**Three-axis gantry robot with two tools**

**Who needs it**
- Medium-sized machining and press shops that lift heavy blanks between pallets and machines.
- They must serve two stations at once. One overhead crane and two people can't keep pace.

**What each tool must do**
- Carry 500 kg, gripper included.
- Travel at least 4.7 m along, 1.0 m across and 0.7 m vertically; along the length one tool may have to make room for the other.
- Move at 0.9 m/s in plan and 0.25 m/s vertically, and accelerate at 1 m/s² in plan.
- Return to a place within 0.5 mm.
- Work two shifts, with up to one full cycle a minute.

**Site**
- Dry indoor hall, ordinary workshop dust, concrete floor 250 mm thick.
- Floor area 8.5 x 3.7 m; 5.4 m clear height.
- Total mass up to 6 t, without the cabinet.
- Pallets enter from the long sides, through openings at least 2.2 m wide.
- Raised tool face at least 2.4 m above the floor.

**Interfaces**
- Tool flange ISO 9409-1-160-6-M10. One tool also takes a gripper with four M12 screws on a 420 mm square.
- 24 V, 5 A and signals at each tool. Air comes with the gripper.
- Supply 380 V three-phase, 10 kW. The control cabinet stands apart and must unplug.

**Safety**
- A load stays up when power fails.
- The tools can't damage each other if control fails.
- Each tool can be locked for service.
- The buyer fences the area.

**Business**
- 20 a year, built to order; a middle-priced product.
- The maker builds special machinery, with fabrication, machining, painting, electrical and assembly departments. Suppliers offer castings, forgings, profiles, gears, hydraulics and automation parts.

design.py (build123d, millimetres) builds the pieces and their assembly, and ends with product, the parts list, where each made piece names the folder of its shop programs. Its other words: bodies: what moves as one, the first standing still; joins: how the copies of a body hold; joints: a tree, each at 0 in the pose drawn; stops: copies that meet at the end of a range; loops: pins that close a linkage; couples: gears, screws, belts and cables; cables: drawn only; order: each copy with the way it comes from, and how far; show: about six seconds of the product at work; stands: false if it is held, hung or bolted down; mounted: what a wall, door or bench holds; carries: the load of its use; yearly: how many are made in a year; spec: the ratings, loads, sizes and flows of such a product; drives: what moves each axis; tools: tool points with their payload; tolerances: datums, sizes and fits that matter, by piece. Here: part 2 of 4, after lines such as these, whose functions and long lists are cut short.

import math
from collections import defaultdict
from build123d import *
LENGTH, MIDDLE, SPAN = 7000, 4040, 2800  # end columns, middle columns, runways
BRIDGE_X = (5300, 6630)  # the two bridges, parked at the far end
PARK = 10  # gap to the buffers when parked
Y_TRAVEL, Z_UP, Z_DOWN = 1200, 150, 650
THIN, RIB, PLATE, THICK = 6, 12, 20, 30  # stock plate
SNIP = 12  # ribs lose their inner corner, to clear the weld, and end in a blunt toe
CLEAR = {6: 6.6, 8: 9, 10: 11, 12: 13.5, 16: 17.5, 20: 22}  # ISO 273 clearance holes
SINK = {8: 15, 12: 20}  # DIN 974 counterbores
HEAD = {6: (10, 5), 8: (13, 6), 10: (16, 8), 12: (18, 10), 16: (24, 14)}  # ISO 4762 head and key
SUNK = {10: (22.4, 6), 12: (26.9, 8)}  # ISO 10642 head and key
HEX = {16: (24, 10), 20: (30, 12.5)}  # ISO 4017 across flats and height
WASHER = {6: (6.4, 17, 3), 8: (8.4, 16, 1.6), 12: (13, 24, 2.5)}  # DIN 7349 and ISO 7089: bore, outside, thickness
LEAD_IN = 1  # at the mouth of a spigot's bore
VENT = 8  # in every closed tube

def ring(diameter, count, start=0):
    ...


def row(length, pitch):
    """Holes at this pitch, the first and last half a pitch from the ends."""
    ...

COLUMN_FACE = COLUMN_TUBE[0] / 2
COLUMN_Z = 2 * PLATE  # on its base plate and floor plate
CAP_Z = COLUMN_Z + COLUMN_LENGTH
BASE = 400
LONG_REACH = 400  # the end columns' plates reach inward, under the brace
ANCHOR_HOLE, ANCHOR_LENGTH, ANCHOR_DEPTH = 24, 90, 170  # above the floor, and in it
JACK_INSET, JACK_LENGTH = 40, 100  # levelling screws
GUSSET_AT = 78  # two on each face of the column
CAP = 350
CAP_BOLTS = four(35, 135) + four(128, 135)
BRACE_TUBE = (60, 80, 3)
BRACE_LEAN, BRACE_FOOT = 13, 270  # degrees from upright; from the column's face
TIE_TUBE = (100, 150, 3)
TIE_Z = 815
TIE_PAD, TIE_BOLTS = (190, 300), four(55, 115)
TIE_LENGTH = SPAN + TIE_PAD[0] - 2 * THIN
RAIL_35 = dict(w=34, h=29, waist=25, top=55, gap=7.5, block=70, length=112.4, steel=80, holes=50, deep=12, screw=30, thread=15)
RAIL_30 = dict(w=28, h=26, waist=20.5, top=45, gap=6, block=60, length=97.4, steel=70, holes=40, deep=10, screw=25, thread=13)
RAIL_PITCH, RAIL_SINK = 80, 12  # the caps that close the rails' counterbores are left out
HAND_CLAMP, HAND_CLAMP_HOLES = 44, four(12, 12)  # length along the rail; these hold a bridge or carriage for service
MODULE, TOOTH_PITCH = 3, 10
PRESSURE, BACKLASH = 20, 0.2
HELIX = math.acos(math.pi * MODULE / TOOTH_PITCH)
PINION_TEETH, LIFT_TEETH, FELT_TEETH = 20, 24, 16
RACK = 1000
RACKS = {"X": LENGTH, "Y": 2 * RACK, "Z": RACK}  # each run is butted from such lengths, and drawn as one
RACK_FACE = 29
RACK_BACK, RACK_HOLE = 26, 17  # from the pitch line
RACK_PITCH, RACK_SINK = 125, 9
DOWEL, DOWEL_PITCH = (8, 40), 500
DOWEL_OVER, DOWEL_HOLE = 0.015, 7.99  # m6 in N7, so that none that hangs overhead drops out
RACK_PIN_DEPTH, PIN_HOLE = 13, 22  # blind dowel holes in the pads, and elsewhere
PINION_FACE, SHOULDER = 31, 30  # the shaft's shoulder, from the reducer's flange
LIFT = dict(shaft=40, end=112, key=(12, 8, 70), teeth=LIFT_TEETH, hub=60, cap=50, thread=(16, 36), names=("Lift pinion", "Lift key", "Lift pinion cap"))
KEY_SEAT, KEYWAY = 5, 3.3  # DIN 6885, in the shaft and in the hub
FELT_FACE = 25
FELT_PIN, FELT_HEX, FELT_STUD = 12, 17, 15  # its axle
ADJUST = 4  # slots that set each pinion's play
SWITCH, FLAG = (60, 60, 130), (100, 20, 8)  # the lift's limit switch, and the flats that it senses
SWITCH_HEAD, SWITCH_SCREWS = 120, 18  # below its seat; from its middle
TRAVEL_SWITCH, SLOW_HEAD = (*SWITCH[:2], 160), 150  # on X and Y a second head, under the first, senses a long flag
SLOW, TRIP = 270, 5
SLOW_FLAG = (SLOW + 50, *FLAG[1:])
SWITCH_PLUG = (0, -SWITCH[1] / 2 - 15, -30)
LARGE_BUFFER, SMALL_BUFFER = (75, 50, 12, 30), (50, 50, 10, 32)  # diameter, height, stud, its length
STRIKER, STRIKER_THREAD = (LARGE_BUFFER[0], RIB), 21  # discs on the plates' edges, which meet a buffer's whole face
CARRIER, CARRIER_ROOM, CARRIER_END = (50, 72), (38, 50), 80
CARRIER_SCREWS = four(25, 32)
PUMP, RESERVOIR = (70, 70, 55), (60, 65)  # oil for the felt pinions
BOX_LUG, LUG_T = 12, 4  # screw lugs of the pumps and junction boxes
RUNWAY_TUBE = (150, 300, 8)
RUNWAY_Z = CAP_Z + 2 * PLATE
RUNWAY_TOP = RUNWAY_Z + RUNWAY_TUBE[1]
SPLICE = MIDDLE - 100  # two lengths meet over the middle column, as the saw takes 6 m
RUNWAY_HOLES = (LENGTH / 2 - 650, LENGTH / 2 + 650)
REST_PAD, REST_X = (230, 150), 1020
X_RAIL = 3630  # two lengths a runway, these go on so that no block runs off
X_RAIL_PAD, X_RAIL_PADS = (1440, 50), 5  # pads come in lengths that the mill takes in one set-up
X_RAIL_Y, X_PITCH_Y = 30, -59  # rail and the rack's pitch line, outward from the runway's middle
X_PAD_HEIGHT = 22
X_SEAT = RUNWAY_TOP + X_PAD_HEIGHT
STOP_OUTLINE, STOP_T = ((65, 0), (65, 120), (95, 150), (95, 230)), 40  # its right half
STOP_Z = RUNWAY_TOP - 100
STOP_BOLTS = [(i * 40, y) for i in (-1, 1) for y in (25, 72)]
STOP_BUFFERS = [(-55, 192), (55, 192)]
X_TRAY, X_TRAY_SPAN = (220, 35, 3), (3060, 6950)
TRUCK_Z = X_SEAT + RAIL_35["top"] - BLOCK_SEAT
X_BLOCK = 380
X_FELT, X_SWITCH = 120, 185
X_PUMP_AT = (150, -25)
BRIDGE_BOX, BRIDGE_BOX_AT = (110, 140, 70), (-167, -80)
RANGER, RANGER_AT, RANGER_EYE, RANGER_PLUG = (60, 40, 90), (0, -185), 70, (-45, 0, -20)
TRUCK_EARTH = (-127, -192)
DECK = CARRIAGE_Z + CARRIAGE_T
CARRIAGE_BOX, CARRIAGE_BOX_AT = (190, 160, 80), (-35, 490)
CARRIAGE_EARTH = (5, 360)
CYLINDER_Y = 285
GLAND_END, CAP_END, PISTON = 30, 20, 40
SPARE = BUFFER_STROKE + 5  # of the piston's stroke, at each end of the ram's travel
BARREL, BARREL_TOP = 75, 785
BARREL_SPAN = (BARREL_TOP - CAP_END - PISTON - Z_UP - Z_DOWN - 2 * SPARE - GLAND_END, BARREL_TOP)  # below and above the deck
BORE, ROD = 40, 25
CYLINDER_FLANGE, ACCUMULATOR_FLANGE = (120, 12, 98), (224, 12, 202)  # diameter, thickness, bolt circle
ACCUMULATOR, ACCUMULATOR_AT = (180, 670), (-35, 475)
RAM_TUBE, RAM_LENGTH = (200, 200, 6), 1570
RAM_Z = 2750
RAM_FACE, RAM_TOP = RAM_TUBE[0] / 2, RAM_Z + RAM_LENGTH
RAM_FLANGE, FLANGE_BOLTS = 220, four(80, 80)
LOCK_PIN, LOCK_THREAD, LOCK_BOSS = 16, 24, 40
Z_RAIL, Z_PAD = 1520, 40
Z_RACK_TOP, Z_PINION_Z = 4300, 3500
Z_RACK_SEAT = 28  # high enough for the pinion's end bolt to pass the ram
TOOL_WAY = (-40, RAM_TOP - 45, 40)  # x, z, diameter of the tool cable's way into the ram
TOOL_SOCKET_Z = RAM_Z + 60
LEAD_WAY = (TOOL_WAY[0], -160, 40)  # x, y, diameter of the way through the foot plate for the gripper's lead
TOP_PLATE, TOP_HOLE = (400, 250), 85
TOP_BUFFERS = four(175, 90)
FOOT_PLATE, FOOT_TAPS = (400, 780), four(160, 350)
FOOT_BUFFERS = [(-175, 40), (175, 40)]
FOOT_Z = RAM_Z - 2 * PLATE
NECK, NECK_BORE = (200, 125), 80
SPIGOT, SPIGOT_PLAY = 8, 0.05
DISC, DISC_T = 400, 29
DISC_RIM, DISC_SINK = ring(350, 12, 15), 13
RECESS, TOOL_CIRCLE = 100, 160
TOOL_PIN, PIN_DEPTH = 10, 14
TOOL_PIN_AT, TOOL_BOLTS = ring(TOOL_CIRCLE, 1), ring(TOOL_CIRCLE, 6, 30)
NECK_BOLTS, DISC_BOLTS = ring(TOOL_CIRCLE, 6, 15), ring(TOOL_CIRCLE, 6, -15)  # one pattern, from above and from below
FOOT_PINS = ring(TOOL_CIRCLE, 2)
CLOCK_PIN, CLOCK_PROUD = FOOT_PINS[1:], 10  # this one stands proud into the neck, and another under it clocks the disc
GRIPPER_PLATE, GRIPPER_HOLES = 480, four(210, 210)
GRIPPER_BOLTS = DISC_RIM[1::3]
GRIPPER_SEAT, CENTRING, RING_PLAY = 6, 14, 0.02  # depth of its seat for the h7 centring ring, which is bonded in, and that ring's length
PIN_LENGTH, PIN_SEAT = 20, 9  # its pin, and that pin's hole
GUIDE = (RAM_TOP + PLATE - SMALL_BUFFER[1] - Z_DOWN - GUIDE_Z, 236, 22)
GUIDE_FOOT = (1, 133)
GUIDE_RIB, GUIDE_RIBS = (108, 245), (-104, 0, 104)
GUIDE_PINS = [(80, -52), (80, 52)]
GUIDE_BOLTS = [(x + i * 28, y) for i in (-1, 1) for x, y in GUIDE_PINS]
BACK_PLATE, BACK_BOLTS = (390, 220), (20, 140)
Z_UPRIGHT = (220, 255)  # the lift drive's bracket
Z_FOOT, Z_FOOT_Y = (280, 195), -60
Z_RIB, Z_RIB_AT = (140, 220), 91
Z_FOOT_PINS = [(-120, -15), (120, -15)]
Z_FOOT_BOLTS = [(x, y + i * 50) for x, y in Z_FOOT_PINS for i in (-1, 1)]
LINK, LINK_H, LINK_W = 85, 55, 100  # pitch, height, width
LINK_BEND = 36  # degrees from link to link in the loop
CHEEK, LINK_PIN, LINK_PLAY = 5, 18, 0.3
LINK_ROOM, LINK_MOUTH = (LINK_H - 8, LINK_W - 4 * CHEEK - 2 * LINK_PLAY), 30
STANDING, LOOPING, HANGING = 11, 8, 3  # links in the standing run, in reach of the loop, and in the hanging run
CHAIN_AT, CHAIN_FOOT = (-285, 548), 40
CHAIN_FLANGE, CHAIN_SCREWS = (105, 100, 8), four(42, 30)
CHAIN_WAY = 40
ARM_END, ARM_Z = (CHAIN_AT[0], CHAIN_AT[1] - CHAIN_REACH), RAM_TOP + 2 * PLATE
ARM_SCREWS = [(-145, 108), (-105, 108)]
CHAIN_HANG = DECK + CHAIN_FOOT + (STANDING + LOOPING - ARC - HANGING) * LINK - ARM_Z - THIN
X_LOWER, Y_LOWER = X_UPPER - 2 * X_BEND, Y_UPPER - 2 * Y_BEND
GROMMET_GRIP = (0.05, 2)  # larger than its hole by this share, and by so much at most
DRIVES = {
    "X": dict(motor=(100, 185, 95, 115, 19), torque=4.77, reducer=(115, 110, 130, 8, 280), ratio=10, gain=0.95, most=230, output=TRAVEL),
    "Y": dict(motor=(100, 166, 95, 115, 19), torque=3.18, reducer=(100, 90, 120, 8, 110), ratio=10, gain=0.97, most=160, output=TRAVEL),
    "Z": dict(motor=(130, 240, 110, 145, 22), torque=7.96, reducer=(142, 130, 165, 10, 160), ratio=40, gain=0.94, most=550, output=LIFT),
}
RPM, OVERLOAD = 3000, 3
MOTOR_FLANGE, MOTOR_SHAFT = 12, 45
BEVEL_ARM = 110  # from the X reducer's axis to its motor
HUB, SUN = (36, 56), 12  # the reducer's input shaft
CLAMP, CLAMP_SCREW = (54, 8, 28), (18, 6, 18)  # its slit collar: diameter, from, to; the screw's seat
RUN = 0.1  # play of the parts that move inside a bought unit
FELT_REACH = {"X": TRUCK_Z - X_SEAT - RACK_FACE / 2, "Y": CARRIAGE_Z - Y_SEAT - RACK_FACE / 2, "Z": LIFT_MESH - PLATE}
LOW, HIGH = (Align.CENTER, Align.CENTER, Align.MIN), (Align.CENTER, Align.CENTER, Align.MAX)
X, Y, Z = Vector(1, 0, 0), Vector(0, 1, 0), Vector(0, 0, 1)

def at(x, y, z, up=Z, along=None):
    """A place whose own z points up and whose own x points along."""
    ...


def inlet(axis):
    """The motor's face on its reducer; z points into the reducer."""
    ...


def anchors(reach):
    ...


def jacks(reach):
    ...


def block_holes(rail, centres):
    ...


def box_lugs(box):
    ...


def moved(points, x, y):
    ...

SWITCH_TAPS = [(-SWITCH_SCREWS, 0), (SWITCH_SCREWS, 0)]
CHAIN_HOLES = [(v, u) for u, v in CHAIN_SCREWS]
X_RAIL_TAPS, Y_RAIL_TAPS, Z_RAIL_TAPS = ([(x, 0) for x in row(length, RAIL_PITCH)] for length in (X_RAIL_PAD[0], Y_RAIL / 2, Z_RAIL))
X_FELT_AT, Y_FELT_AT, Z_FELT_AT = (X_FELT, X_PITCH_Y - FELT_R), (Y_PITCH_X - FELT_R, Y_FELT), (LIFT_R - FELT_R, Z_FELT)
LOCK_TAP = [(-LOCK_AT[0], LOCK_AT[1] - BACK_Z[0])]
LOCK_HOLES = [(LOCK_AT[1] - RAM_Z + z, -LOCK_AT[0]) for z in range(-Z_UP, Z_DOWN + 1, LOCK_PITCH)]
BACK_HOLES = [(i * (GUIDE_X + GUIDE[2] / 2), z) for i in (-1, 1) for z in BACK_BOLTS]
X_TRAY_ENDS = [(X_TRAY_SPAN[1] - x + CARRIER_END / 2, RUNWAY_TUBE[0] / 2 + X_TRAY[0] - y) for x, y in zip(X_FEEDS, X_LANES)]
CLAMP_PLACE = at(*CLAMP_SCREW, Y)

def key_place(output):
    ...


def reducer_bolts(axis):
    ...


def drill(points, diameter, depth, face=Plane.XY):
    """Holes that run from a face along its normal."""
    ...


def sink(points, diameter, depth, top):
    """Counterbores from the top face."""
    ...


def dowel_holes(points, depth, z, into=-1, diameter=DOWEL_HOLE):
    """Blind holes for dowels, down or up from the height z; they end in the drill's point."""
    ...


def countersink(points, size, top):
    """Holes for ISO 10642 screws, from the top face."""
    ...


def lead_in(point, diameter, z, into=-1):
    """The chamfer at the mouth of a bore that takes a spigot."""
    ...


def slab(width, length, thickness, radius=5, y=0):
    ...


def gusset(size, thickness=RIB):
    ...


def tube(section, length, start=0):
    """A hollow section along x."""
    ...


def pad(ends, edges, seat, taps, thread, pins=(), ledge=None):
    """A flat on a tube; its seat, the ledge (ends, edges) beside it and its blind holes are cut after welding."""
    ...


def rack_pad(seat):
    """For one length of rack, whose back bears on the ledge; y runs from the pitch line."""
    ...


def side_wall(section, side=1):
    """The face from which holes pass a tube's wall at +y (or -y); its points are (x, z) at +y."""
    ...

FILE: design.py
def make_guide_foot():
    with BuildPart() as piece:
        with Locations((sum(GUIDE_FOOT) / 2, 0)):
            Box(GUIDE_FOOT[1] - GUIDE_FOOT[0], GUIDE[1], PLATE, align=LOW)
        drill(GUIDE_BOLTS, CLEAR[12], PLATE)
        drill(GUIDE_PINS, DOWEL_HOLE, PLATE)
    return piece.part


def make_guide_rib():
    return gusset(GUIDE_RIB)


def make_back_plate():
    with BuildPart() as piece:
        add(slab(*BACK_PLATE, RIB, y=BACK_PLATE[1] / 2))
        drill(BACK_HOLES, CLEAR[10], RIB)
        drill(LOCK_TAP, LOCK_THREAD, RIB)
    return piece.part


def make_lock_boss():
    """Welded behind the upper back plate, and threaded with it, to double the lock pin's thread."""
    with BuildPart() as piece:
        Cylinder(LOCK_BOSS / 2, RIB, align=LOW)
        drill([(0, 0)], LOCK_THREAD, RIB)
    return piece.part


def make_z_drive_plate():
    below = Z_PINION_Z - DECK - PLATE
    with BuildPart() as piece:
        with BuildSketch() as outline:
            with Locations((0, -below)):
                Rectangle(*Z_UPRIGHT, align=(Align.CENTER, Align.MIN))
            chamfer(outline.vertices().group_by(Axis.Y)[-1], SNIP)
        extrude(amount=PLATE)
        drill([(0, 0)], DRIVES["Z"]["reducer"][1], PLATE)
        lead_in((0, 0), DRIVES["Z"]["reducer"][1], PLATE)
        drill(reducer_bolts("Z"), CLEAR[10], PLATE)
        drill([Z_FELT_AT], 10, PLATE)
    return piece.part


def make_z_drive_foot():
    """Slides in its slots to set the pinion's play, and is then dowelled."""
    with BuildPart() as piece:
        with BuildSketch():
            RectangleRounded(*Z_FOOT, 5)
            with Locations(*Z_FOOT_BOLTS):
                SlotCenterToCenter(ADJUST, CLEAR[12], mode=Mode.SUBTRACT)
        extrude(amount=PLATE)
        drill(Z_FOOT_PINS, DOWEL_HOLE, PLATE)
    return piece.part


def make_z_drive_rib():
    return gusset(Z_RIB)


# ================================================================ rams
def make_ram_tube():
    across, height, diameter = TOOL_WAY
    with BuildPart() as piece:
        add(tube(RAM_TUBE, RAM_LENGTH))
        drill([(height - RAM_Z, -across)], diameter, RAM_TUBE[2], side_wall(RAM_TUBE))
        drill([(TOOL_SOCKET_Z - RAM_Z, across)], 20, RAM_TUBE[2], side_wall(RAM_TUBE, -1))
        drill(LOCK_HOLES, LOCK_PIN + 1, RAM_TUBE[2], side_wall(RAM_TUBE))
    return piece.part


def make_ram_flange():
    """The same at both ends; its outer face, z = 0, is milled square to the rails after welding."""
    with BuildPart() as piece:
        add(slab(RAM_FLANGE, RAM_FLANGE, PLATE))
        drill([(0, 0)], TOP_HOLE, PLATE)
        drill(FLANGE_BOLTS + NECK_BOLTS, 12, PLATE)
        drill(FOOT_PINS, DOWEL_HOLE, PLATE)
    return piece.part


def make_z_rail_pad():
    return pad((0, Z_RAIL), (-Z_PAD / 2, Z_PAD / 2), PLATE, Z_RAIL_TAPS, RAIL_30["thread"])


def make_z_rack_pad():
    return rack_pad(Z_RACK_SEAT)


def make_top_plate():
    with BuildPart() as piece:
        add(slab(*TOP_PLATE, PLATE, 10))
        drill([(0, 0)], TOP_HOLE, PLATE)
        drill(FLANGE_BOLTS, CLEAR[12], PLATE)
        drill(TOP_BUFFERS, CLEAR[SMALL_BUFFER[2]], PLATE)
        drill(ARM_SCREWS, 8, PLATE)
    return piece.part


def make_chain_arm():
    """Takes the chain's moving end along with the ram"""
    (x, y), (long, wide, _), ((left, root), (right, _)) = ARM_END, CHAIN_FLANGE, ARM_SCREWS
    with BuildPart() as piece:
        with BuildSketch() as outline:
            Polygon((left - 13, root - 13), (right + 13, root - 13), (right + 13, root + 25), (x + wide / 2, y + long / 2),
                    (x - wide / 2, y + long / 2), (x - wide / 2, y - long / 2), align=None)
            fillet(outline.vertices(), 5)
        extrude(amount=THIN)
        drill([ARM_END], CHAIN_WAY, THIN)
        drill(ARM_SCREWS, CLEAR[8], THIN)
        drill(moved(CHAIN_HOLES, *ARM_END), 6, THIN)
    return piece.part


def make_foot_plate():
    with BuildPart() as piece:
        add(slab(*FOOT_PLATE, PLATE, 10))
        drill([(0, 0)], RECESS, PLATE)
        lead_in((0, 0), RECESS, 0, 1)
        drill(FLANGE_BOLTS + NECK_BOLTS, CLEAR[12], PLATE)
        drill(FOOT_PINS, DOWEL_HOLE, PLATE)
        drill([(0, CYLINDER_Y)], CLEAR[20], PLATE)
        drill([LEAD_WAY[:2]], LEAD_WAY[2], PLATE)
        drill(FOOT_BUFFERS, CLEAR[SMALL_BUFFER[2]], PLATE)
        drill(FOOT_TAPS, 12, PLATE)
    return piece.part


def make_flange_neck():
    (outside, height), spigot = NECK, (RECESS - SPIGOT_PLAY) / 2
    with BuildPart() as piece:
        with BuildSketch(Plane.XZ) as section:
            Polygon((NECK_BORE / 2, -SPIGOT), (spigot, -SPIGOT), (spigot, 0), (outside / 2, 0), (outside / 2, height), (spigot, height),
                    (spigot, height + SPIGOT), (NECK_BORE / 2, height + SPIGOT), align=None)
            chamfer([v for v in section.vertices() if v.X > spigot + 1 or (v.X > spigot - 1 and not -1 < v.Y < height + 1)], 1)
        revolve(axis=Axis.Z)
        drill(NECK_BOLTS, CLEAR[12], height)
        dowel_holes(CLOCK_PIN, PIN_HOLE, 0, 1)
        dowel_holes(CLOCK_PIN, PIN_HOLE, height, diameter=DOWEL[0])  # H7: the neck comes off this dowel
    return piece.part


def make_tool_disc():
    """The tool face is the top, z = DISC_T; it looks down on the ram."""
    with BuildPart() as piece:
        Cylinder(DISC / 2, DISC_T, align=LOW)
        drill([(0, 0)], RECESS, DISC_T)
        chamfer(piece.edges().filter_by(GeomType.CIRCLE).sort_by(SortBy.RADIUS)[:2], LEAD_IN)
        drill(DISC_BOLTS, CLEAR[12], DISC_T)
        sink(DISC_BOLTS, SINK[12], DISC_SINK, DISC_T)
        drill(TOOL_BOLTS, 10, DISC_T)
        drill(DISC_RIM, 12, DISC_T)
        drill(CLOCK_PIN, DOWEL_HOLE, DISC_T)
        sink(TOOL_PIN_AT, TOOL_PIN, PIN_DEPTH, DISC_T)
    return piece.part


def make_gripper_plate():
    """Lies on the tool disc with z = 0; ring and pin let it on in one place and one way round."""
    with BuildPart() as piece:
        add(slab(GRIPPER_PLATE, GRIPPER_PLATE, RIB))
        drill([(0, 0)], NECK_BORE, RIB)
        drill([(0, 0)], RECESS, GRIPPER_SEAT)
        lead_in((0, 0), RECESS, 0, 1)
        drill(TOOL_PIN_AT, TOOL_PIN, PIN_SEAT)
        countersink(TOOL_BOLTS, 10, RIB)
        countersink(GRIPPER_BOLTS, 12, RIB)
        drill(GRIPPER_HOLES, CLEAR[12], RIB)
    return piece.part


def make_centring_ring():
    with BuildPart() as piece:
        Cylinder((RECESS - RING_PLAY) / 2, CENTRING, align=LOW)
        chamfer(piece.edges().filter_by(GeomType.CIRCLE), LEAD_IN)
        drill([(0, 0)], NECK_BORE, CENTRING)
    return piece.part


# ================================================================ bought: screws, guides, racks
def make_screw(size, length):
    """ISO 4762"""
    head, key = HEAD[size]
    with BuildPart() as piece:
        Cylinder(head / 2, size, align=LOW)
        Cylinder(size / 2, length, align=HIGH)
        with BuildSketch(Plane.XY.offset(size)):
            RegularPolygon(key / 2, 6, major_radius=False)
        extrude(amount=-0.55 * size, mode=Mode.SUBTRACT)
    return piece.part


def make_countersunk_screw(size, length):
    """ISO 10642"""
    head, key = SUNK[size]
    with BuildPart() as piece:
        Cone(size / 2, head / 2, (head - size) / 2, align=HIGH)
        Cylinder(size / 2, length, align=HIGH)
        with BuildSketch():
            RegularPolygon(key / 2, 6, major_radius=False)
        extrude(amount=-0.44 * size, mode=Mode.SUBTRACT)
    return piece.part


def hexagon(flats, height, z=0):
    with BuildPart() as piece:
        with BuildSketch(Plane.XY.offset(z)):
            RegularPolygon(flats / 2, 6, major_radius=False)
        extrude(amount=height)
    return piece.part


def make_bolt(size, length):
    """ISO 4017"""
    with BuildPart() as piece:
        add(hexagon(*HEX[size]))
        Cylinder(size / 2, length, align=HIGH)
    return piece.part


def make_anchor():
    """A resin anchor; only what stands above the concrete is drawn"""
    with BuildPart() as piece:
        Cylinder(10, ANCHOR_LENGTH, align=HIGH)
    return piece.part


def make_flange_nut():
    """DIN 6923 M20"""
    with BuildPart() as piece:
        Cylinder(21.4, 3, align=LOW)
        add(hexagon(30, 20))
        drill([(0, 0)], 20, 20)
    return piece.part


def make_lock_nut():
    """ISO 4035 M20"""
    with BuildPart() as piece:
        add(hexagon(30, 10))
        drill([(0, 0)], 20, 10)
    return piece.part


def make_nut():
    """ISO 4032 M10"""
    with BuildPart() as piece:
        add(hexagon(16, 8.4))
        drill([(0, 0)], 10, 8.4)
    return piece.part


def make_washer(size):
    bore, outside, thickness = WASHER[size]
    with BuildPart() as piece:
        Cylinder(outside / 2, thickness, align=LOW)
        drill([(0, 0)], bore, thickness)
    return piece.part


def make_carrier_end():
    """An energy chain's end bracket, with the comb that grips the cables left out"""
    with BuildPart() as piece:
        Box(CARRIER_END, CARRIER_END, CARRIER[0], align=LOW)
        with Locations((0, 0, CARRIER[0] / 2)):
            Box(CARRIER_END, CARRIER_ROOM[1], CARRIER_ROOM[0], mode=Mode.SUBTRACT)
        drill(CARRIER_SCREWS, 6, 16)
    return piece.part


def make_lock_pin():
    """Screwed in up to z = 0, and drawn at rest with its pin held back; a quarter turn of the knob lets its spring push the pin out"""
    reach = GUIDE[1] / 2 + RIB - RAM_FACE - 4
    with BuildPart() as piece:
        Cylinder(LOCK_THREAD / 2, reach, align=HIGH)
        add(hexagon(32, 10))
        Cylinder(LOCK_THREAD / 2, 40, align=LOW)
        Cylinder(5, 60, align=LOW)
        with Locations((0, 0, 60)):
            Cylinder(20, 20, align=LOW)
        fillet(piece.edges().sort_by(Axis.Z)[-1], 5)
        drill([(0, 0)], LOCK_PIN, 1, Plane.XY.offset(-reach))
    return piece.part


def make_dowel():
    with BuildPart() as piece:
        Cylinder((DOWEL[0] + DOWEL_OVER) / 2, DOWEL[1], align=LOW)
        chamfer(piece.edges().filter_by(GeomType.CIRCLE), 0.8)
        sink([(0, 0)], 5, 8, DOWEL[1])
    return piece.part


def make_tool_pin():
    """ISO 2338"""
    with BuildPart() as piece:
        Cylinder(TOOL_PIN / 2, PIN_LENGTH, align=LOW)
        chamfer(piece.edges().filter_by(GeomType.CIRCLE), 1)
    return piece.part


def make_grommet(hole, bore, length):
    """Its flange lies on z = 0"""
    with BuildPart() as piece:
        Cylinder(hole / 2 + 4, 3, align=LOW)
        Cylinder((hole + min(GROMMET_GRIP[0] * hole, GROMMET_GRIP[1])) / 2, length, align=HIGH)
        Hole(bore / 2)
    return piece.part


def make_buffer(size):
    diameter, height, stud, length = size
    with BuildPart() as piece:
        Cylinder(diameter / 2, height, align=LOW)
        chamfer(piece.edges().sort_by(Axis.Z)[-1], diameter / 10)
        Cylinder(stud / 2, length, align=HIGH)
    return piece.part


def rail_bar(rail, length, play):
    w, n, h = rail["w"] / 2 + play, rail["waist"] / 2 + play, rail["h"]
    right = [(w, -play), (w, 0.45 * h), (n, 0.58 * h), (n, 0.68 * h), (w, 0.8 * h), (w, 0.95 * h + play), (w - 0.05 * h, h + play)]
    with BuildPart() as piece:
        with BuildSketch(Plane.YZ):
            Polygon(*right, *[(-y, z) for y, z in reversed(right)], align=None)
        extrude(amount=length / 2, both=True)
    return piece.part


def make_rail(rail, length):
    holes = [(x - length / 2, 0) for x in row(length, RAIL_PITCH)]
    with BuildPart() as piece:
        add(rail_bar(rail, length, 0))
        drill(holes, CLEAR[8], rail["h"])
        sink(holes, 14, RAIL_SINK, rail["h"])
    return piece.part


def make_block(rail):
    """A steel block between two end caps with their wipers."""
    height = rail["top"] - rail["gap"]
    with BuildPart() as piece:
        with Locations((0, 0, rail["gap"])):
            Box(rail["steel"], rail["block"], height, align=LOW)
            Box(rail["length"], rail["block"] - 2, height - 2, align=LOW)
        add(rail_bar(rail, rail["length"], RUN), mode=Mode.SUBTRACT)
        sink(block_holes(rail, [(0, 0)]), 8, rail["deep"], rail["top"])
    return piece.part


def make_hand_clamp(rail):
    """Drawn open, with its lever toward -y"""
    side, axle = rail["block"] / 2 + 15, rail["gap"] + 14
    with BuildPart() as piece:
        with Locations((0, 0, rail["gap"])):
            Box(HAND_CLAMP, 2 * side, rail["top"] - 7 - rail["gap"], align=LOW)
            Box(HAND_CLAMP, HAND_CLAMP, rail["top"] - rail["gap"], align=LOW)
        with Locations(at(0, 5 - side, axle, -Y)):
            Cylinder(6, 30, align=LOW)
        with Locations((32, -side - 25, axle)):
            Box(80, 14, 14)
        add(rail_bar(rail, HAND_CLAMP, RUN), mode=Mode.SUBTRACT)
        sink(HAND_CLAMP_HOLES, 8, rail["deep"], rail["top"])
    return piece.part


def make_rack(length):
    """Along x, teeth toward -y, pitch line on y = 0. Its ends slant with the teeth, so that lengths butt."""
    slope, skew = math.tan(math.radians(PRESSURE)) / math.cos(HELIX), math.tan(HELIX) * RACK_FACE
    tip, root = (TOOTH_PITCH / 4 + MODULE * slope * k for k in (-1, 1.25))
    tooth = [(-root, 1.25 * MODULE), (-tip, -MODULE), (tip, -MODULE), (root, 1.25 * MODULE)]
    teeth = [(x + u, v) for x in row(length, TOOTH_PITCH) for u, v in tooth]
    holes = [(x, RACK_HOLE) for x in row(length, RACK_PITCH)]
    with BuildPart() as bores:
        with Locations(*holes):
            Cylinder(CLEAR[8] / 2, RACK_FACE, align=LOW)
            with Locations((0, 0, RACK_FACE)):
                Cylinder(7, RACK_SINK, align=HIGH)
        with Locations(*[(x, RACK_HOLE) for x in row(length, DOWEL_PITCH)]):
            Cylinder(DOWEL_HOLE / 2, RACK_FACE, align=LOW)
    with BuildPart() as piece:
        with BuildSketch(), Locations((-skew / 2, 0)):
            Polygon((0, RACK_BACK), (0, 1.25 * MODULE), *teeth, (length, 1.25 * MODULE), (length, RACK_BACK), align=None)
        extrude(amount=math.hypot(skew, RACK_FACE), dir=Vector(skew, 0, RACK_FACE).normalized())
        add(bores.part, mode=Mode.SUBTRACT)
    return piece.part


def helical_wheel(teeth, face, middle):
    """Involute teeth about z; at the height middle one tooth points to +y."""
    radius, pressure = teeth * TOOTH_PITCH / (2 * math.pi), math.atan(math.tan(math.radians(PRESSURE)) / math.cos(HELIX))
    base, twist = radius * math.cos(pressure), face * math.tan(HELIX) / radius

    def point(k, r, side):
        roll = math.acos(min(base / r, 1))
        half = (TOOTH_PITCH / 2 - BACKLASH) / (2 * radius) + math.tan(pressure) - pressure - math.tan(roll) + roll
        turn = math.pi / 2 + twist / 2 + 2 * math.pi * k / teeth + side * half
        return r * math.cos(turn), r * math.sin(turn)

    tip, root = radius + MODULE, radius - 1.25 * MODULE
    with BuildSketch() as section:
        with BuildLine():
            for k in range(teeth):
                for side in (-1, 1):
                    ThreePointArc(point(k, base, side), point(k, radius, side), point(k, tip, side))
                Line(point(k, tip, -1), point(k, tip, 1))
                Polyline(point(k, base, 1), point(k, root, 1), point(k + 1, root, -1), point(k + 1, base, -1))
        make_face()
    return Pos(0, 0, middle - face / 2) * Solid.extrude_linear_with_rotation(section.face(), (0, 0, 0), (0, 0, face), -math.degrees(twist))


def make_pinion(output):
    end = output["end"]
    with BuildPart() as piece:
        add(helical_wheel(output["teeth"], PINION_FACE, end - PINION_FACE / 2))
        with Locations((0, 0, SHOULDER)):
            Cylinder(output["hub"] / 2, end - SHOULDER - PINION_FACE, align=LOW)
        drill([(0, 0)], output["shaft"], end)
        Box(output["shaft"] / 2 + KEYWAY, output["key"][0], end, align=(Align.MIN, Align.CENTER, Align.MIN), mode=Mode.SUBTRACT)
    return piece.part


def make_key(output):
    width, height, length = output["key"]
    with BuildPart() as piece:
        with BuildSketch():
            SlotOverall(length, width)
        extrude(amount=height)
        chamfer(piece.edges().filter_by(Plane.XY), 0.5)
    return piece.part


def make_felt_pinion():
    """Carries oil from its hollow axle to the rack"""
    with BuildPart() as piece:
        add(helical_wheel(FELT_TEETH, FELT_FACE, 0))
        Cylinder(FELT_PIN / 2 + RUN, FELT_FACE, mode=Mode.SUBTRACT)
    return piece.part


def make_felt_axle(axis):
    reach, room = FELT_REACH[axis], FELT_FACE / 2 + 2 * RUN
    with BuildPart() as piece:
        Cylinder(5, FELT_STUD, align=HIGH)
        add(hexagon(FELT_HEX, reach - room))
        Cylinder(FELT_PIN / 2, reach + room, align=LOW)
        with Locations((0, 0, reach + room)):
            Cylinder(9, 3, align=LOW)
    return piece.part


# ================================================================ bought: motors and reducers
def square(side, corner, z, height):
    with BuildPart() as piece:
        with BuildSketch(Plane.XY.offset(z)) as outline:
            Rectangle(side, side)
            chamfer(outline.vertices(), corner)
        extrude(amount=height)
    return piece.part


def motor_plug(axis):
    frame, length = DRIVES[axis]["motor"][:2]
    return Vector(frame / 2 + 30, 0, 50 - length)


def make_motor(axis):
    """Flange at z = 0, stator behind it, then the cap over brake and encoder."""
    frame, length, pilot, circle, shaft = DRIVES[axis]["motor"]
    with BuildPart() as piece:
        add(square(frame, 4, 25 - length, length - 25))
        drill(ring(circle, 4, 45), 22, length - MOTOR_FLANGE, Plane.XY.offset(-length))
        Cylinder(frame / 2 - 8, length, align=HIGH)
        Cylinder(pilot / 2, 3, align=LOW)
        with Locations(at(*motor_plug(axis), -X)):
            Cylinder(13, 35, align=LOW)
        drill(ring(circle, 4, 45), CLEAR[8], MOTOR_FLANGE, Plane.XY.offset(-MOTOR_FLANGE))
        drill([(0, 0)], shaft + RUN, length, Plane.XY.offset(10 - length))
        drill([(0, 0)], 0.55 * frame + 1, length - 70 + 2 * RUN, Plane.XY.offset(50 - length - RUN))
    return piece.part


def make_motor_rotor(axis):
    frame, length, _, _, shaft = DRIVES[axis]["motor"]
    with BuildPart() as piece:
        with Locations((0, 0, 12 - length)):
            Cylinder(shaft / 2, length - 12 + MOTOR_SHAFT, align=LOW)
        with Locations((0, 0, 50 - length)):
            Cylinder(0.55 * frame / 2, length - 70, align=LOW)
    return piece.part


def input_shaft(axis, play):
    """Clamp hub, bearing collar and the sun's or bevel pinion's stub."""
    stub = BEVEL_ARM + 6 if axis == "X" else DRIVES[axis]["reducer"][4] - 24
    with BuildPart() as piece:
        for diameter, start, end in (CLAMP, (HUB[0], CLAMP[2], HUB[1]), (HUB[0] + 10, HUB[1] - 8, HUB[1]), (SUN, HUB[1], stub)):
            with Locations((0, 0, start - play)):
                Cylinder(diameter / 2 + play / 2, end - start + 2 * play, align=LOW)
    return piece.part


def output_shaft(axis, play):
    """Planet carrier and the shaft up to its shoulder."""
    tail, collar = 7 - DRIVES[axis]["reducer"][4] if axis == "X" else -39, DRIVES[axis]["output"]["shaft"] + 8
    with BuildPart() as piece:
        for diameter, start, end in ((20, tail, -15), (60, -39, -15), (collar, -15, SHOULDER)):
            with Locations((0, 0, start - play)):
                Cylinder(diameter / 2 + play / 2, end - start + 2 * play, align=LOW)
    return piece.part


def make_reducer(axis):
    """Output flange at z = 0, the body behind it. The X reducer has a bevel stage, with the motor across it."""
    frame, pilot, _, thread, length = DRIVES[axis]["reducer"]
    motor, _, motor_pilot, motor_circle, _ = DRIVES[axis]["motor"]
    face = Plane(inlet(axis))
    with BuildPart() as piece:
        add(square(frame, 6, -22, 22))
        Cylinder((pilot - 0.04) / 2, 10, align=LOW)
        Cylinder(DRIVES[axis]["output"]["shaft"] / 2 + 12, SHOULDER - 2, align=LOW)
        Cylinder(frame / 2 - 4, length, align=HIGH)
        with Locations((0, 0, -0.3 * length)):
            Cylinder(frame / 2, 0.25 * length, align=HIGH)
        if axis == "X":
            add(square(frame + 10, 14, -length - 70, 140))
            with Locations(face):
                Cylinder(motor / 2, BEVEL_ARM, align=LOW)
                add(square(motor + 40, 20, 0, 25))
            with Locations(at(0, 0, -length, -Y)):
                Cylinder(frame / 2 - 4, frame / 2 + 20, align=LOW)
        else:
            with Locations(face):
                add(square(motor + 35 * (axis == "Z"), 4, 0, 35))
        if axis == "Z":  # the flange of its ring gear
            with Locations((0, 0, -24)):
                Cylinder(frame / 2 + 9, 34, align=HIGH)
        drill([(0, 0)], motor_pilot + RUN, 4, face)
        drill([(0, 0)], HUB[0] + RUN, 10, face)
        drill([(0, 0)], 12, frame, Plane(inlet(axis) * CLAMP_PLACE))  # lets a key reach the clamp screw
        drill(ring(motor_circle, 4, 45), 8, 18, face)
        drill(reducer_bolts(axis), thread, 20, Plane.XY.offset(-20))
        add(inlet(axis) * input_shaft(axis, RUN), mode=Mode.SUBTRACT)
        add(output_shaft(axis, RUN), mode=Mode.SUBTRACT)
    return piece.part


def make_reducer_input(axis):
    with BuildPart() as piece:
        add(input_shaft(axis, 0))
        drill([(0, 0)], DRIVES[axis]["motor"][4], MOTOR_SHAFT + 1)
        Box(HUB[0], 2, MOTOR_SHAFT - 5, align=(Align.MIN, Align.CENTER, Align.MIN), mode=Mode.SUBTRACT)
        for diameter, depth in ((6, CLAMP[0]), (CLEAR[6], CLAMP_SCREW[1]), (11, 0)):
            drill([(0, 0)], diameter, depth + CLAMP[0], Plane(CLAMP_PLACE).offset(-depth))
    return piece.part


def make_reducer_output(axis):
    output = DRIVES[axis]["output"]
    width, height, length = output["key"]
    with BuildPart() as piece:
        add(output_shaft(axis, 0))
        Cylinder(output["shaft"] / 2, output["end"] - 1, align=LOW)
        with BuildSketch(Plane(key_place(output))):
            SlotOverall(length, width)
        extrude(amount=height, mode=Mode.SUBTRACT)
        if axis != "X":
            drill([(0, 0)], SUN + 1, 16, Plane.XY.offset(-39))
        sink([(0, 0)], *output["thread"], output["end"] - 1)
    return piece.part


# ================================================================ bought: balancer, chain, electrics
ROD_END = FOOT_Z + PLATE - DECK
VALVE = (30, 30, 60)
PORT_Z, PIPE_RISE = 70, 55  # the elbows' mouths, over the deck; the pipe's bow, over the valve
CYLINDER_PORT = Vector(*ring(BARREL + 36, 1, 45)[0], PORT_Z + VALVE[2])
ACCUMULATOR_PORT = Vector(*ring(ACCUMULATOR[0] + 36, 1, -45)[0], PORT_Z)  # the oil leaves at the bottom, under the nitrogen
PRESSURE_SWITCH = (52, 48, 70, 75)  # from the accumulator's axis, diameter, stem, height
PRESSURE_PLUG = (0, PRESSURE_SWITCH[0] + PRESSURE_SWITCH[1] / 2 - 2, ACCUMULATOR[1] + PRESSURE_SWITCH[2] + 20)


def elbow(port):
    """A fitting whose mouth is at port, and looks up from a boss on the barrel."""
    with BuildPart() as piece:
        with Locations(at(*port, -Z)):
            Cylinder(10, 40, align=LOW)
        with Locations(at(*(port - 30 * Z), -Vector(port.X, port.Y).normalized(), Z)):
            Cylinder(9, 25, align=LOW)
    return piece.part


def make_cylinder_barrel():
    """The oil goes down inside its jacket to the rod side; the room over the piston breathes through the cap."""
    low, high = BARREL_SPAN
    with BuildPart() as piece:
        with Locations((0, 0, low)):
            Cylinder(BARREL / 2, high - low, align=LOW)
        chamfer(piece.edges().filter_by(GeomType.CIRCLE), 3)
        Cylinder(CYLINDER_FLANGE[0] / 2, CYLINDER_FLANGE[1], align=LOW)
        add(elbow(CYLINDER_PORT - VALVE[2] * Z))
        with Locations(at(*CYLINDER_PORT, Z, X + Y)):
            Box(*VALVE, align=HIGH)
            with Locations((VALVE[0] / 2, 0, -VALVE[2] / 2)):  # the valve's spindle and lever
                Cylinder(7, 30, rotation=(0, 90, 0))
                with Locations((15, 0, -10)):
                    Box(6, 18, 100, align=LOW)
        drill(ring(CYLINDER_FLANGE[2], 4), CLEAR[8], CYLINDER_FLANGE[1])
        drill([(0, 0)], BORE, high - low - GLAND_END - CAP_END, Plane.XY.offset(low + GLAND_END))
        drill([(0, 0)], ROD + RUN, GLAND_END, Plane.XY.offset(low))
        sink([(0, 0)], VENT, CAP_END, high)
    return piece.part


def make_cylinder_rod():
    piston = BARREL_SPAN[0] + GLAND_END + SPARE + Z_DOWN
    with BuildPart() as piece:
        with Locations((0, 0, ROD_END)):
            Cylinder(ROD / 2, piston - ROD_END, align=LOW)
            add(hexagon(36, 12))
            Cylinder(10, PLATE + 26, align=HIGH)
        with Locations((0, 0, piston)):
            Cylinder((BORE - RUN) / 2, PISTON, align=LOW)
    return piece.part


def make_accumulator():
    """With its gas valve, charging stem and pressure switch on top."""
    diameter, height = ACCUMULATOR
    with BuildPart() as piece:
        Cylinder(diameter / 2, height, align=LOW)
        fillet(piece.edges().sort_by(Axis.Z)[-1], 12)
        Cylinder(ACCUMULATOR_FLANGE[0] / 2, ACCUMULATOR_FLANGE[1], align=LOW)
        add(hexagon(46, 70, height))
        Cylinder(9, height + 250, align=LOW)
        with Locations((0, 0, height + 190)):
            Cylinder(15, 40, align=LOW)
        with Locations((0, PRESSURE_SWITCH[0], height)):
            Cylinder(10, PRESSURE_SWITCH[2], align=LOW)
            with Locations((0, 0, PRESSURE_SWITCH[2])):
                Cylinder(PRESSURE_SWITCH[1] / 2, PRESSURE_SWITCH[3], align=LOW)
        with Locations(*[(*p, height) for p in ring(diameter - 45, 4, 45)]):  # the cover's screws
            add(hexagon(17, 7))
        add(elbow(ACCUMULATOR_PORT))
        drill(ring(ACCUMULATOR_FLANGE[2], 4), CLEAR[8], ACCUMULATOR_FLANGE[1])
    return piece.part

def make_chain_link():
    """Closed all round, from its eyes at z = 0 to its pins at z = LINK; the stops that limit its bend are left out"""
    r, outer = LINK_H / 2, LINK_W / 2 - CHEEK
    inner = LINK_ROOM[1] / 2
    with BuildPart() as piece:
        for side in (-1, 1):
            for y, eye, toward in ((outer, 0, 1), (inner, LINK, -1)):
                with BuildSketch(Plane.XZ.offset(side * y)):
                    with Locations((0, eye)):
                        Circle(r)
                    with Locations((0, eye + toward * (LINK - r - 1) / 2)):
                        Rectangle(LINK_H, LINK - r - 1)
                extrude(amount=side * CHEEK)
        with Locations((0, 0, LINK / 2)):
            Box(LINK_H, 2 * outer, LINK - LINK_H - 2)
            Box(LINK_H, 2 * (inner - LINK_PLAY), LINK - 32)
            Box(*LINK_ROOM, LINK, mode=Mode.SUBTRACT)
        with BuildSketch(Plane.XZ), Locations((0, LINK)):  # lids that slide under the next link's covers
            Circle(LINK_ROOM[0] / 2 - 1)
            Rectangle(LINK_MOUTH, LINK_H, mode=Mode.SUBTRACT)
            Rectangle(LINK_MOUTH, LINK_H, -LINK_BEND, align=(Align.CENTER, Align.MIN), mode=Mode.SUBTRACT)
        extrude(amount=inner, both=True)
        with Locations(at(0, inner, LINK, Y), at(0, -inner, LINK, -Y)):
            Cylinder(LINK_PIN / 2, LINK_W / 2 - inner, align=LOW)
        drill([(0, 0)], LINK_PIN + LINK_PLAY, LINK_W, Plane.XZ.offset(-LINK_W / 2))
    return piece.part


def chain_run(count, flange_z, up):
    """Links that stay straight, or bend only in the last 150 mm of the lift, drawn as one run with their end bracket"""
    joint = (count - 1) * LINK if up > 0 else 0
    face, length = Plane((0, 0, flange_z), X, up * Z), abs(joint + LINK / 2 - flange_z)
    with BuildPart() as piece:
        with Locations((0, 0, joint)):
            add(make_chain_link())
        with Locations(face):
            Box(LINK_H, LINK_W, length, align=LOW)
            Box(*LINK_ROOM, length, align=LOW, mode=Mode.SUBTRACT)
            Box(*CHAIN_FLANGE, align=LOW)
        drill(CHAIN_SCREWS, CLEAR[6], CHAIN_FLANGE[2], face)
        drill([(0, 0)], CHAIN_WAY, CHAIN_FLANGE[2], face)
    return piece.part


def make_standing_chain():
    return chain_run(STANDING, -CHAIN_FOOT, 1)


def make_hanging_chain():
    return chain_run(HANGING, HANGING * LINK + CHAIN_HANG, -1)


def inductive_switch(size, heads):
    """Inductive heads, each so far along and so far below the seat"""
    with BuildPart() as piece:
        Box(*size, align=HIGH)
        drill([(x, -z) for x, z in heads], 12, 0.5, Plane((0, size[1] / 2, 0), X, -Y))
        sink(SWITCH_TAPS, 6, 18, 0)
        with Locations(at(*SWITCH_PLUG, Y)):
            Cylinder(7, 15, align=LOW)
    return piece.part


def make_limit_switch():
    """The lift's: home, between the two overtravels, with a flag for each."""
    return inductive_switch(SWITCH, [(x, SWITCH_HEAD) for x in (-SWITCH_SCREWS, 0, SWITCH_SCREWS)])


def make_travel_switch():
    """Overtravel above; below, the slow zone, whose edge also serves as home."""
    return inductive_switch(TRAVEL_SWITCH, [(0, SWITCH_HEAD), (0, SLOW_HEAD)])


def make_distance_sensor():
    with BuildPart() as piece:
        Box(*RANGER, align=HIGH)
        drill([(0, -RANGER_EYE)], 24, 2, Plane.YZ.offset(-RANGER[0] / 2))
        sink(SWITCH_TAPS, 6, 18, 0)
        with Locations(at(*RANGER_PLUG, X)):
            Cylinder(7, 15, align=LOW)
    return piece.part


def make_reflector():
    with BuildPart() as piece:
        Box(*RANGER[:2], PLATE, align=HIGH)
        with Locations((RANGER[0] / 2, 0)):
            Box(THIN, 70, RANGER_EYE + 35, align=HIGH)
        sink(SWITCH_TAPS, 6, 18, 0)
    return piece.part


# Glands of the two boxes: root, way, diameter
GLAND = 18
BRIDGE_GLANDS = {"in": ((17, BRIDGE_BOX[1] / 2, 40), Y, 22), "out": ((0, 0, BRIDGE_BOX[2]), Z, 22),
                 "earth": ((TRUCK_EARTH[0] - BRIDGE_BOX_AT[0], -BRIDGE_BOX[1] / 2, 8), -Y, 12),
                 "pump": ((BRIDGE_BOX[0] / 2, X_PUMP_AT[1] - BRIDGE_BOX_AT[1], 30), X, 14)}
CARRIAGE_GLANDS = {"in": ((CARRIAGE_BOX[0] / 2, -44, 45), X, 22), "tool": ((CARRIAGE_BOX[0] / 2, 58, 24), X, 20),
                   "y switch": ((38, -CARRIAGE_BOX[1] / 2, 30), -Y, 14), "z switch": ((15, -CARRIAGE_BOX[1] / 2, 30), -Y, 14),
                   "pressure": ((0, CARRIAGE_BOX[1] / 2, 24), Y, 14), "pump": ((-75, -CARRIAGE_BOX[1] / 2, 30), -Y, 14),
                   "earth": ((CARRIAGE_BOX_AT[0] - CARRIAGE_EARTH[0], -CARRIAGE_BOX[1] / 2, 8), -Y, 12)}
PUMP_PORTS = {"power": ((-PUMP[0] / 2, 0, 30), -X, 14), "first": ((PUMP[0] / 2, -15, 15), X, 9), "second": ((PUMP[0] / 2, 15, 15), X, 9)}


def make_junction_box(box, glands):
    width, length, height = box
    with BuildPart() as piece:
        add(slab(width - 4, length, height, 6))
        with Locations((0, 0, height - 12)):
            add(slab(width, length + 4, 12, 8))
        with Locations(*box_lugs(box)):
            Box(18, 2 * BOX_LUG, LUG_T, align=LOW)
        for root, way, diameter in glands.values():
            with Locations(at(*root, way)):
                Cylinder(diameter / 2, 2 * GLAND)
        drill(box_lugs(box), CLEAR[6], LUG_T)
    return piece.part


def make_oil_pump():
    with BuildPart() as piece:
        add(make_junction_box(PUMP, PUMP_PORTS))
        with Locations((0, 0, PUMP[2])):
            Cylinder(RESERVOIR[0] / 2, RESERVOIR[1], align=LOW)
        fillet(piece.edges().sort_by(Axis.Z)[-1], 8)
    return piece.part


def make_socket(thread):
    """A keyed panel socket, with its thread toward -z"""
    with BuildPart() as piece:
        Cylinder(thread / 2, 16, align=HIGH)
        add(hexagon(thread + 9, 6))
        Cylinder(thread / 2 + 3, 30, align=LOW)
        sink([(0, 0)], thread, 18, 30)
        with Locations((thread / 2, 0, 12)):
            Box(4, 3, 18, align=LOW)
    return piece.part


# ================================================================ places, joins and order of assembly
PLACES, BODIES = defaultdict(list), defaultdict(list, frame=[])
JOINS, JOINTS, COUPLES, LOOPS, STOPS, MOTORS, CABLES = [], [], [], [], [], [], []


def put(name, places, body="frame"):
    """Adds copies of a piece to a body, and gives their names."""
    first = len(PLACES[name])
    PLACES[name] += places if isinstance(places, list) else [places]
    names = [f"{name}-{k + 1}" for k in range(first, len(PLACES[name]))]
    BODIES[body] += names
    return names


def xyz(vector):
    return [round(v, 4) + 0.0 for v in vector]


def spot(place, *point):
    return (place * Pos(*point)).position


def way(place, direction):
    return spot(place, *direction) - place.position


def step(copies, direction, travel=60):
    return {"put": copies, "from": xyz(direction), "travel": travel}


def group(name, steps):
    return {"group": name, "steps": steps}


def weld(copies, *others):
    """MAG fillet welds."""
    JOINS.extend([copy, other, "weld"] for copy in copies for other in others)
    return copies


def screws(size, length, face, points, body="frame", kind="Screw", locked=False):
    """Screws whose heads bear on a face; gives their step."""
    copies = put(f"{kind} M{size}x{length}" + ", thread lock" * locked, [face * Pos(*p) for p in points], body)
    return step(copies, way(face, Z), length + 20)


def washed(size, length, face, points, body="frame", travel=10):
    """Locked screws on washers, over slots, wide holes and cable lugs; gives their steps."""
    return [step(put(f"Washer M{size}", [face * Pos(*p) for p in points], body), way(face, Z), travel),
            screws(size, length, face * Pos(0, 0, WASHER[size][2]), points, body, locked=True)]


def lugs(box, place, body):
    return screws(6, 12, place * Pos(0, 0, LUG_T), box_lugs(box), body, locked=True)


def pressed(name, places, into, body):
    """Pins and grommets, pushed home along their own z; gives their step."""
    copies = put(name, places, body)
    JOINS.extend([copy, seat, "press"] for copy, seat in zip(copies, into))
    return step(copies, way(places[0], Z), 100)


def sideways(name, face, points, lift):
    """Steps for fasteners that have something overhead: they come in from their own side, then go down."""
    sides = defaultdict(list)
    for x, y in points:
        sides[(math.copysign(250, x), 0, 0) if abs(x) >= abs(y) else (0, math.copysign(250, y), 0)].append(face * Pos(x, y))
    return [{"put": put(name, places), "path": [[0, 0, lift], xyz(way(face, side))]} for side, places in sides.items()]


def standing(x, y, z, out, thickness=RIB, up=Z):
    """The place of a plate on edge, centred on this point."""
    return at(x, y, z, out.cross(up), out) * Pos(0, 0, -thickness / 2)


def rail_steps(name, rail, length, place, body):
    holes = [(x - length / 2, 0) for x in row(length, RAIL_PITCH)]
    return [step(put(name, place, body), way(place, Z)), screws(8, rail["screw"], place * Pos(0, 0, rail["h"] - RAIL_SINK), holes, body)]


def dowels(face, points, depth, into, body):
    """Dowels driven so deep into a face."""
    return pressed("Dowel", [face * Pos(*p, -depth) for p in points], len(points) * [into], body)


def strikers(edge, points, body, bare=False):
    """Gives the names of the strikers on an edge, and their steps. Bare ones back a buffer, whose stud holds them."""
    face = edge * Rot(180, 0, 0)
    discs = put("Striker", [face * Pos(*p) for p in points], body)
    held = [] if bare else [screws(12, 30, face * Pos(0, 0, STRIKER[1]), points, body, "Countersunk screw", locked=True)]
    return discs, [step(discs, way(face, Z), 20), *held]


def flags(head, out, body):
    """The flags at one end of X or Y. head: the switch's seat, on the flags' wall, as the buffers are met; out: along its x, toward them."""
    return [put(name, head * Pos(out * (size[0] / 2 - early), 0, -depth) * Rot(90, 0, 0), body)[0]
            for name, size, early, depth in (("Flag", FLAG, TRIP, SWITCH_HEAD), ("Slow flag", SLOW_FLAG, SLOW, SLOW_HEAD))]


def chain_end(name, place, grip, body):
    """An energy chain's bracket, and its screws through the tray or arm."""
    return [step(put(name, place, body), way(place, Z), 20), screws(6, 16, place * at(0, 0, -grip, -Z), CARRIER_SCREWS, body, locked=True)]


def rack_steps(axis, place, pads, body):
    """Gives the name of a rack and its steps."""
    rack, = put(f"{axis} rack", place, body)
    holes, pins = [(x, RACK_HOLE) for x in row(RACKS[axis], RACK_PITCH)], row(RACKS[axis], DOWEL_PITCH)
    return rack, [step([rack], way(place, Z)), screws(8, 30, place * Pos(0, 0, RACK_FACE - RACK_SINK), holes, body),
                  pressed("Dowel", [place * Pos(x, RACK_HOLE, RACK_FACE - DOWEL[1]) for x in pins], [pads[int(x * len(pads) / RACKS[axis])] for x in pins], body)]


def column(x, side):
    place, end = Location((x, side * SPAN / 2, 0), (0, 0, 90 - 90 * side)), x != MIDDLE
    reach, name = LONG_REACH if end else BASE / 2, f"column {len(PLACES['Cap plate']) + 1}"
    studs = put("Anchor", [place * Pos(*p, ANCHOR_LENGTH) for p in anchors(reach)])
    floor = put("Long floor plate" if end else "Floor plate", place)
    base, = put("Long base plate" if end else "Base plate", place * Pos(0, 0, PLATE))
    post, = weld(put("Column tube" if end or side < 0 else "Supply column tube", place * at(0, 0, COLUMN_Z, -X, Z)), base)
    cap, = weld(put("Cap plate", place * Pos(0, 0, CAP_Z)), post)
    steps = [{"put": [base]}, step([post], Z), step([cap], Z)]
    if end:
        lean = math.radians(BRACE_LEAN)
        foot = at(0, -COLUMN_FACE - BRACE_FOOT, COLUMN_Z, X, Vector(0, math.sin(lean), math.cos(lean))) * Pos(0, -BRACE_TUBE[0] / 2, 0)
        steps.append(step(weld(put("Brace", place * foot), base, post), way(place, -Y)))
    for out in (X, Y, -X, -Y):
        roots = [out * COLUMN_FACE + out.cross(Z) * s for s in (-GUSSET_AT, GUSSET_AT)]
        ribs = weld(put("Foot gusset", [place * standing(r.X, r.Y, COLUMN_Z, out) for r in roots]), base, post)
        ribs += weld(put("Cap gusset", [place * standing(r.X, r.Y, CAP_Z, out, up=-Z) for r in roots]), cap, post)
        if out.X:
            ribs += weld(put("Tie pad", place * standing(*(out * (COLUMN_FACE + PLATE / 2) + Z * TIE_Z), Y, PLATE)), post)
        steps.append(step(ribs, way(place, out)))
    top = place * Pos(0, 0, COLUMN_Z)
    return [step(studs, Z), step(floor, Z, 120), group(name, steps), step([f"@{name}"], Z, 120),
            *sideways("Lock nut", top, jacks(reach), 30),
            *sideways(f"Bolt M20x{JACK_LENGTH}", place * Pos(0, 0, PLATE + JACK_LENGTH), jacks(reach), 60),
            *sideways("Flange nut", top, anchors(reach), 60)]


def tie(x, out):
    name, face = f"tie {len(PLACES['Tie tube']) + 1}", x + out * (COLUMN_FACE + PLATE + RIB)
    middle = face + out * TIE_TUBE[0] / 2
    bar, = put("Tie tube", at(middle, 0, TIE_Z, Z, Y))
    ends = [at(face, side * SPAN / 2, TIE_Z, out * X, out * Y) for side in (-1, 1)]
    steps = [{"put": [bar]}] + [step(weld(put("Tie cap", at(middle, side * TIE_LENGTH / 2, TIE_Z, side * Y)), bar), side * Y) for side in (-1, 1)]
    steps.append(step(weld(put("Tie flange", [end * Pos(0, 0, -RIB) for end in ends]), bar), -out * X))
    return [group(name, steps), step([f"@{name}"], out * X)] + [screws(16, 30, end, TIE_BOLTS, kind="Bolt") for end in ends]


def runway(side):
    """Gives the steps of one runway and the name of its rack."""
    name, y, half = "far runway" if side > 0 else "near runway", side * SPAN / 2, RUNWAY_TUBE[0] / 2
    axis = Pos(0, y, RUNWAY_Z + RUNWAY_TUBE[1] / 2)
    long, = put("Long far runway tube" if side > 0 else "Long runway tube", axis)
    short, = weld(put("Short far runway tube" if side > 0 else "Short runway tube", axis), long)  # butt weld
    steps, bolts = [{"put": [long]}, step([short], X)], []
    for x, tubes, ribs in ((0, [long], [1]), (MIDDLE, [long, short], [-1, 1]), (LENGTH, [short], [-1])):
        saddle, = weld(put("Saddle", Pos(x, y, RUNWAY_Z - PLATE)), *tubes)
        steps.append(step([saddle], -Z))
        for piece, out in (("Outer gusset", side), ("Inner gusset", -side)):
            roots = [x + i * (CAP / 2 - RIB) for i in ribs]
            gussets = [weld(put(piece, standing(r, y + out * half, RUNWAY_Z, out * Y)), saddle, long if r < SPLICE else short)[0] for r in roots]
            steps.append(step(gussets, out * Y))
        if x != MIDDLE:
            end = standing(x - ribs[0] * (CAP - PLATE) / 2, y, RUNWAY_Z, side * Y, PLATE)
            steps.append(step(weld(put("Runway end plate", end), saddle, *tubes), -ribs[0] * X))
        bolts += sideways("Bolt M20x40", Pos(x, y, RUNWAY_Z), CAP_BOLTS, 60)
    for x, under in ((REST_X, long), (LENGTH - REST_X, short)):
        steps.append(step(weld(put("Rest pad", Pos(x, y, RUNWAY_Z - PLATE)), under), -Z))

    def under(start, length):
        return [long] * (start < SPLICE) + [short] * (start + length > SPLICE)

    # The rails' ledges look outward; two rails butt in the middle of a pad.
    line, rack = Location((LENGTH / 2, y + side * X_RAIL_Y, RUNWAY_TOP), (0, 0, 90 - 90 * side)), None
    for k in range(X_RAIL_PADS):
        start = (k - X_RAIL_PADS / 2) * X_RAIL_PAD[0]
        tubes = under(LENGTH / 2 + side * (start + X_RAIL_PAD[0] / 2) - X_RAIL_PAD[0] / 2, X_RAIL_PAD[0])
        steps.append(step(weld(put("X rail pad", line * Pos(start, 0, 0)), *tubes), Z))
    rails = [s for turn in (180, 0) for s in rail_steps("X rail", RAIL_35, X_RAIL, line * Rot(0, 0, turn) * Pos(X_RAIL / 2, 0, X_PAD_HEIGHT), "frame")]
    if side > 0:
        pads = [weld(put("X rack pad", Pos(x, y + X_PITCH_Y, RUNWAY_TOP)), *under(x, RACK))[0] for x in range(0, LENGTH, RACK)]
        tray = at(X_TRAY_SPAN[1], y + half + X_TRAY[0], X_LOWER - CARRIER[0] / 2 - X_TRAY[2], Z, -X)
        steps += [step([copy], Z) for copy in pads] + [step(weld(put("X tray", tray), long, short), Y)]
        for x, out, on in ((BRIDGE_X[0] + X_RANGE[0], -1, long), (BRIDGE_X[1] + PARK, 1, short)):
            steps.append(step(weld(flags(Pos(x + X_SWITCH, y - half, TRUCK_Z), out, "frame"), on), -Y))
        rack, more = rack_steps("X", Pos(0, y + X_PITCH_Y, X_SEAT), pads, "frame")
        rails += more + [pressed("Harness grommet", [at(RUNWAY_HOLES[0], y + half, axis.position.Z, Y)], [long], "frame")]
        for end in X_TRAY_ENDS:
            rails += chain_end("X chain, fixed end", tray * Pos(*end, X_TRAY[2]), X_TRAY[2], "frame")
    return [group(name, steps), step([f"@{name}"], Z, 100)] + bolts + rails, rack


def x_stop(side, out):
    """Gives the steps of a runway's stop, and the name of one of its buffers."""
    back = at(LENGTH / 2 + out * (LENGTH + CAP) / 2, side * SPAN / 2, STOP_Z, out * X, out * Y)
    plate = put("X stop plate", back)
    buffers = put("Large buffer", [back * at(*p, 0, -Z) for p in STOP_BUFFERS])
    name = f"x stop {len(PLACES['X stop plate'])}"
    return [group(name, [{"put": plate}, step(buffers, -out * X)]), step([f"@{name}"], out * X, 80),
            screws(16, 60, back * Pos(0, 0, STOP_T), STOP_BOLTS, locked=True)], buffers[0]


def drive(axis, n, place, carrier, rack, grip, length):
    """Motor, reducer and pinion of one axis. grip: the plate between the reducer and its screws' heads."""
    joint, data, face = f"{axis.lower()}{n}", DRIVES[axis], place * inlet(axis)
    output, wheel, rotor = data["output"], f"{joint} pinion", f"{joint} rotor"
    lead, end, (gear, key, cap) = output["teeth"] * TOOTH_PITCH, place * Pos(0, 0, output["end"]), output["names"]
    case, = put(f"{axis} reducer", place, carrier)
    shaft, = put(f"{axis} reducer output", place, wheel)
    hub, = put(f"{axis} reducer input", face, rotor)
    stator, = put(f"{axis} servo motor", face, carrier)
    spindle, = put(f"{axis} servo rotor", face, rotor)
    pinion, = put(gear, place, wheel)
    steps = [{"put": [case, shaft, hub]}, step(put(key, place * key_place(output), wheel), way(place, X), 30), step([pinion], way(place, Z), 100),
             step(put(cap, end, wheel), way(place, Z)),
             screws(output["thread"][0], 30, end * Pos(0, 0, THIN), [(0, 0)], wheel, "Bolt" if output is LIFT else "Screw", locked=True),
             step([stator, spindle], way(face, -Z), 70),
             screws(8, 25, face * at(0, 0, -MOTOR_FLANGE, -Z), ring(data["motor"][3], 4, 45), carrier, locked=True),
             step(put("Screw M6x20, thread lock", face * CLAMP_PLACE, rotor), way(face, Y), 100)]
    JOINS.append([hub, spindle, "clamp"])
    JOINTS.extend({"name": name, "type": "hinge", "on": carrier, "moves": name, "at": xyz(on.position), "axis": xyz(way(on, Z))}
                  for name, on in ((wheel, place), (rotor, face)))
    COUPLES.append({"follows": wheel, "drive": joint, "ratio": -360 / lead, "between": [pinion, rack]})
    COUPLES.append({"follows": rotor, "drive": wheel, "ratio": data["ratio"], "between": [hub, shaft], "unit": True})
    torque, lever = data["torque"] * data["ratio"] * data["gain"], lead / (2000 * math.pi)
    MOTORS.append({"joint": joint, "by": [stator, spindle], "rated": int(torque / lever), "peak": int(min(OVERLOAD * torque, data["most"]) / lever),
                   "speed": int(RPM / 60 / data["ratio"] * lead), "brake": True})
    return [group(f"{joint} drive", steps), step([f"@{joint} drive"], way(place, -Z), 150),
            screws(data["reducer"][3], length, place * Pos(0, 0, grip), reducer_bolts(axis), carrier, locked=True)]


def felt(axis, n, root, carrier, rack):
    """A felt pinion on its axle; root's y points to the rack."""
    joint = f"{axis.lower()}{n}"
    name, middle = f"{joint} felt", root * Pos(0, 0, FELT_REACH[axis])
    copies = put(f"{axis} felt axle", root, carrier) + put(f"{axis} felt pinion", middle, name)
    turns = (1 if axis == "Y" else -1) * 360 / (FELT_TEETH * TOOTH_PITCH)
    JOINTS.append({"name": name, "type": "hinge", "on": carrier, "moves": name, "at": xyz(middle.position), "axis": xyz(way(root, Z))})
    COUPLES.append({"follows": name, "drive": joint, "ratio": turns, "between": [copies[1], rack]})
    return step(copies, way(root, Z), 40)


def x_blocks(n):
    """Slid on from the runways' first end, the furthest first, with the near rail's hand clamp between them."""
    steps = []
    for x in (BRIDGE_X[n - 1] + X_BLOCK, BRIDGE_X[n - 1], BRIDGE_X[n - 1] - X_BLOCK):
        places = [Pos(x, side * (SPAN / 2 + X_RAIL_Y), X_SEAT) for side in (-1, 1)]
        copies = put("X clamp", places[0], f"bridge {n}") if x == BRIDGE_X[n - 1] else put("X block", places, f"bridge {n}")
        steps.append(step(copies, -X, x + CAP))
    return steps
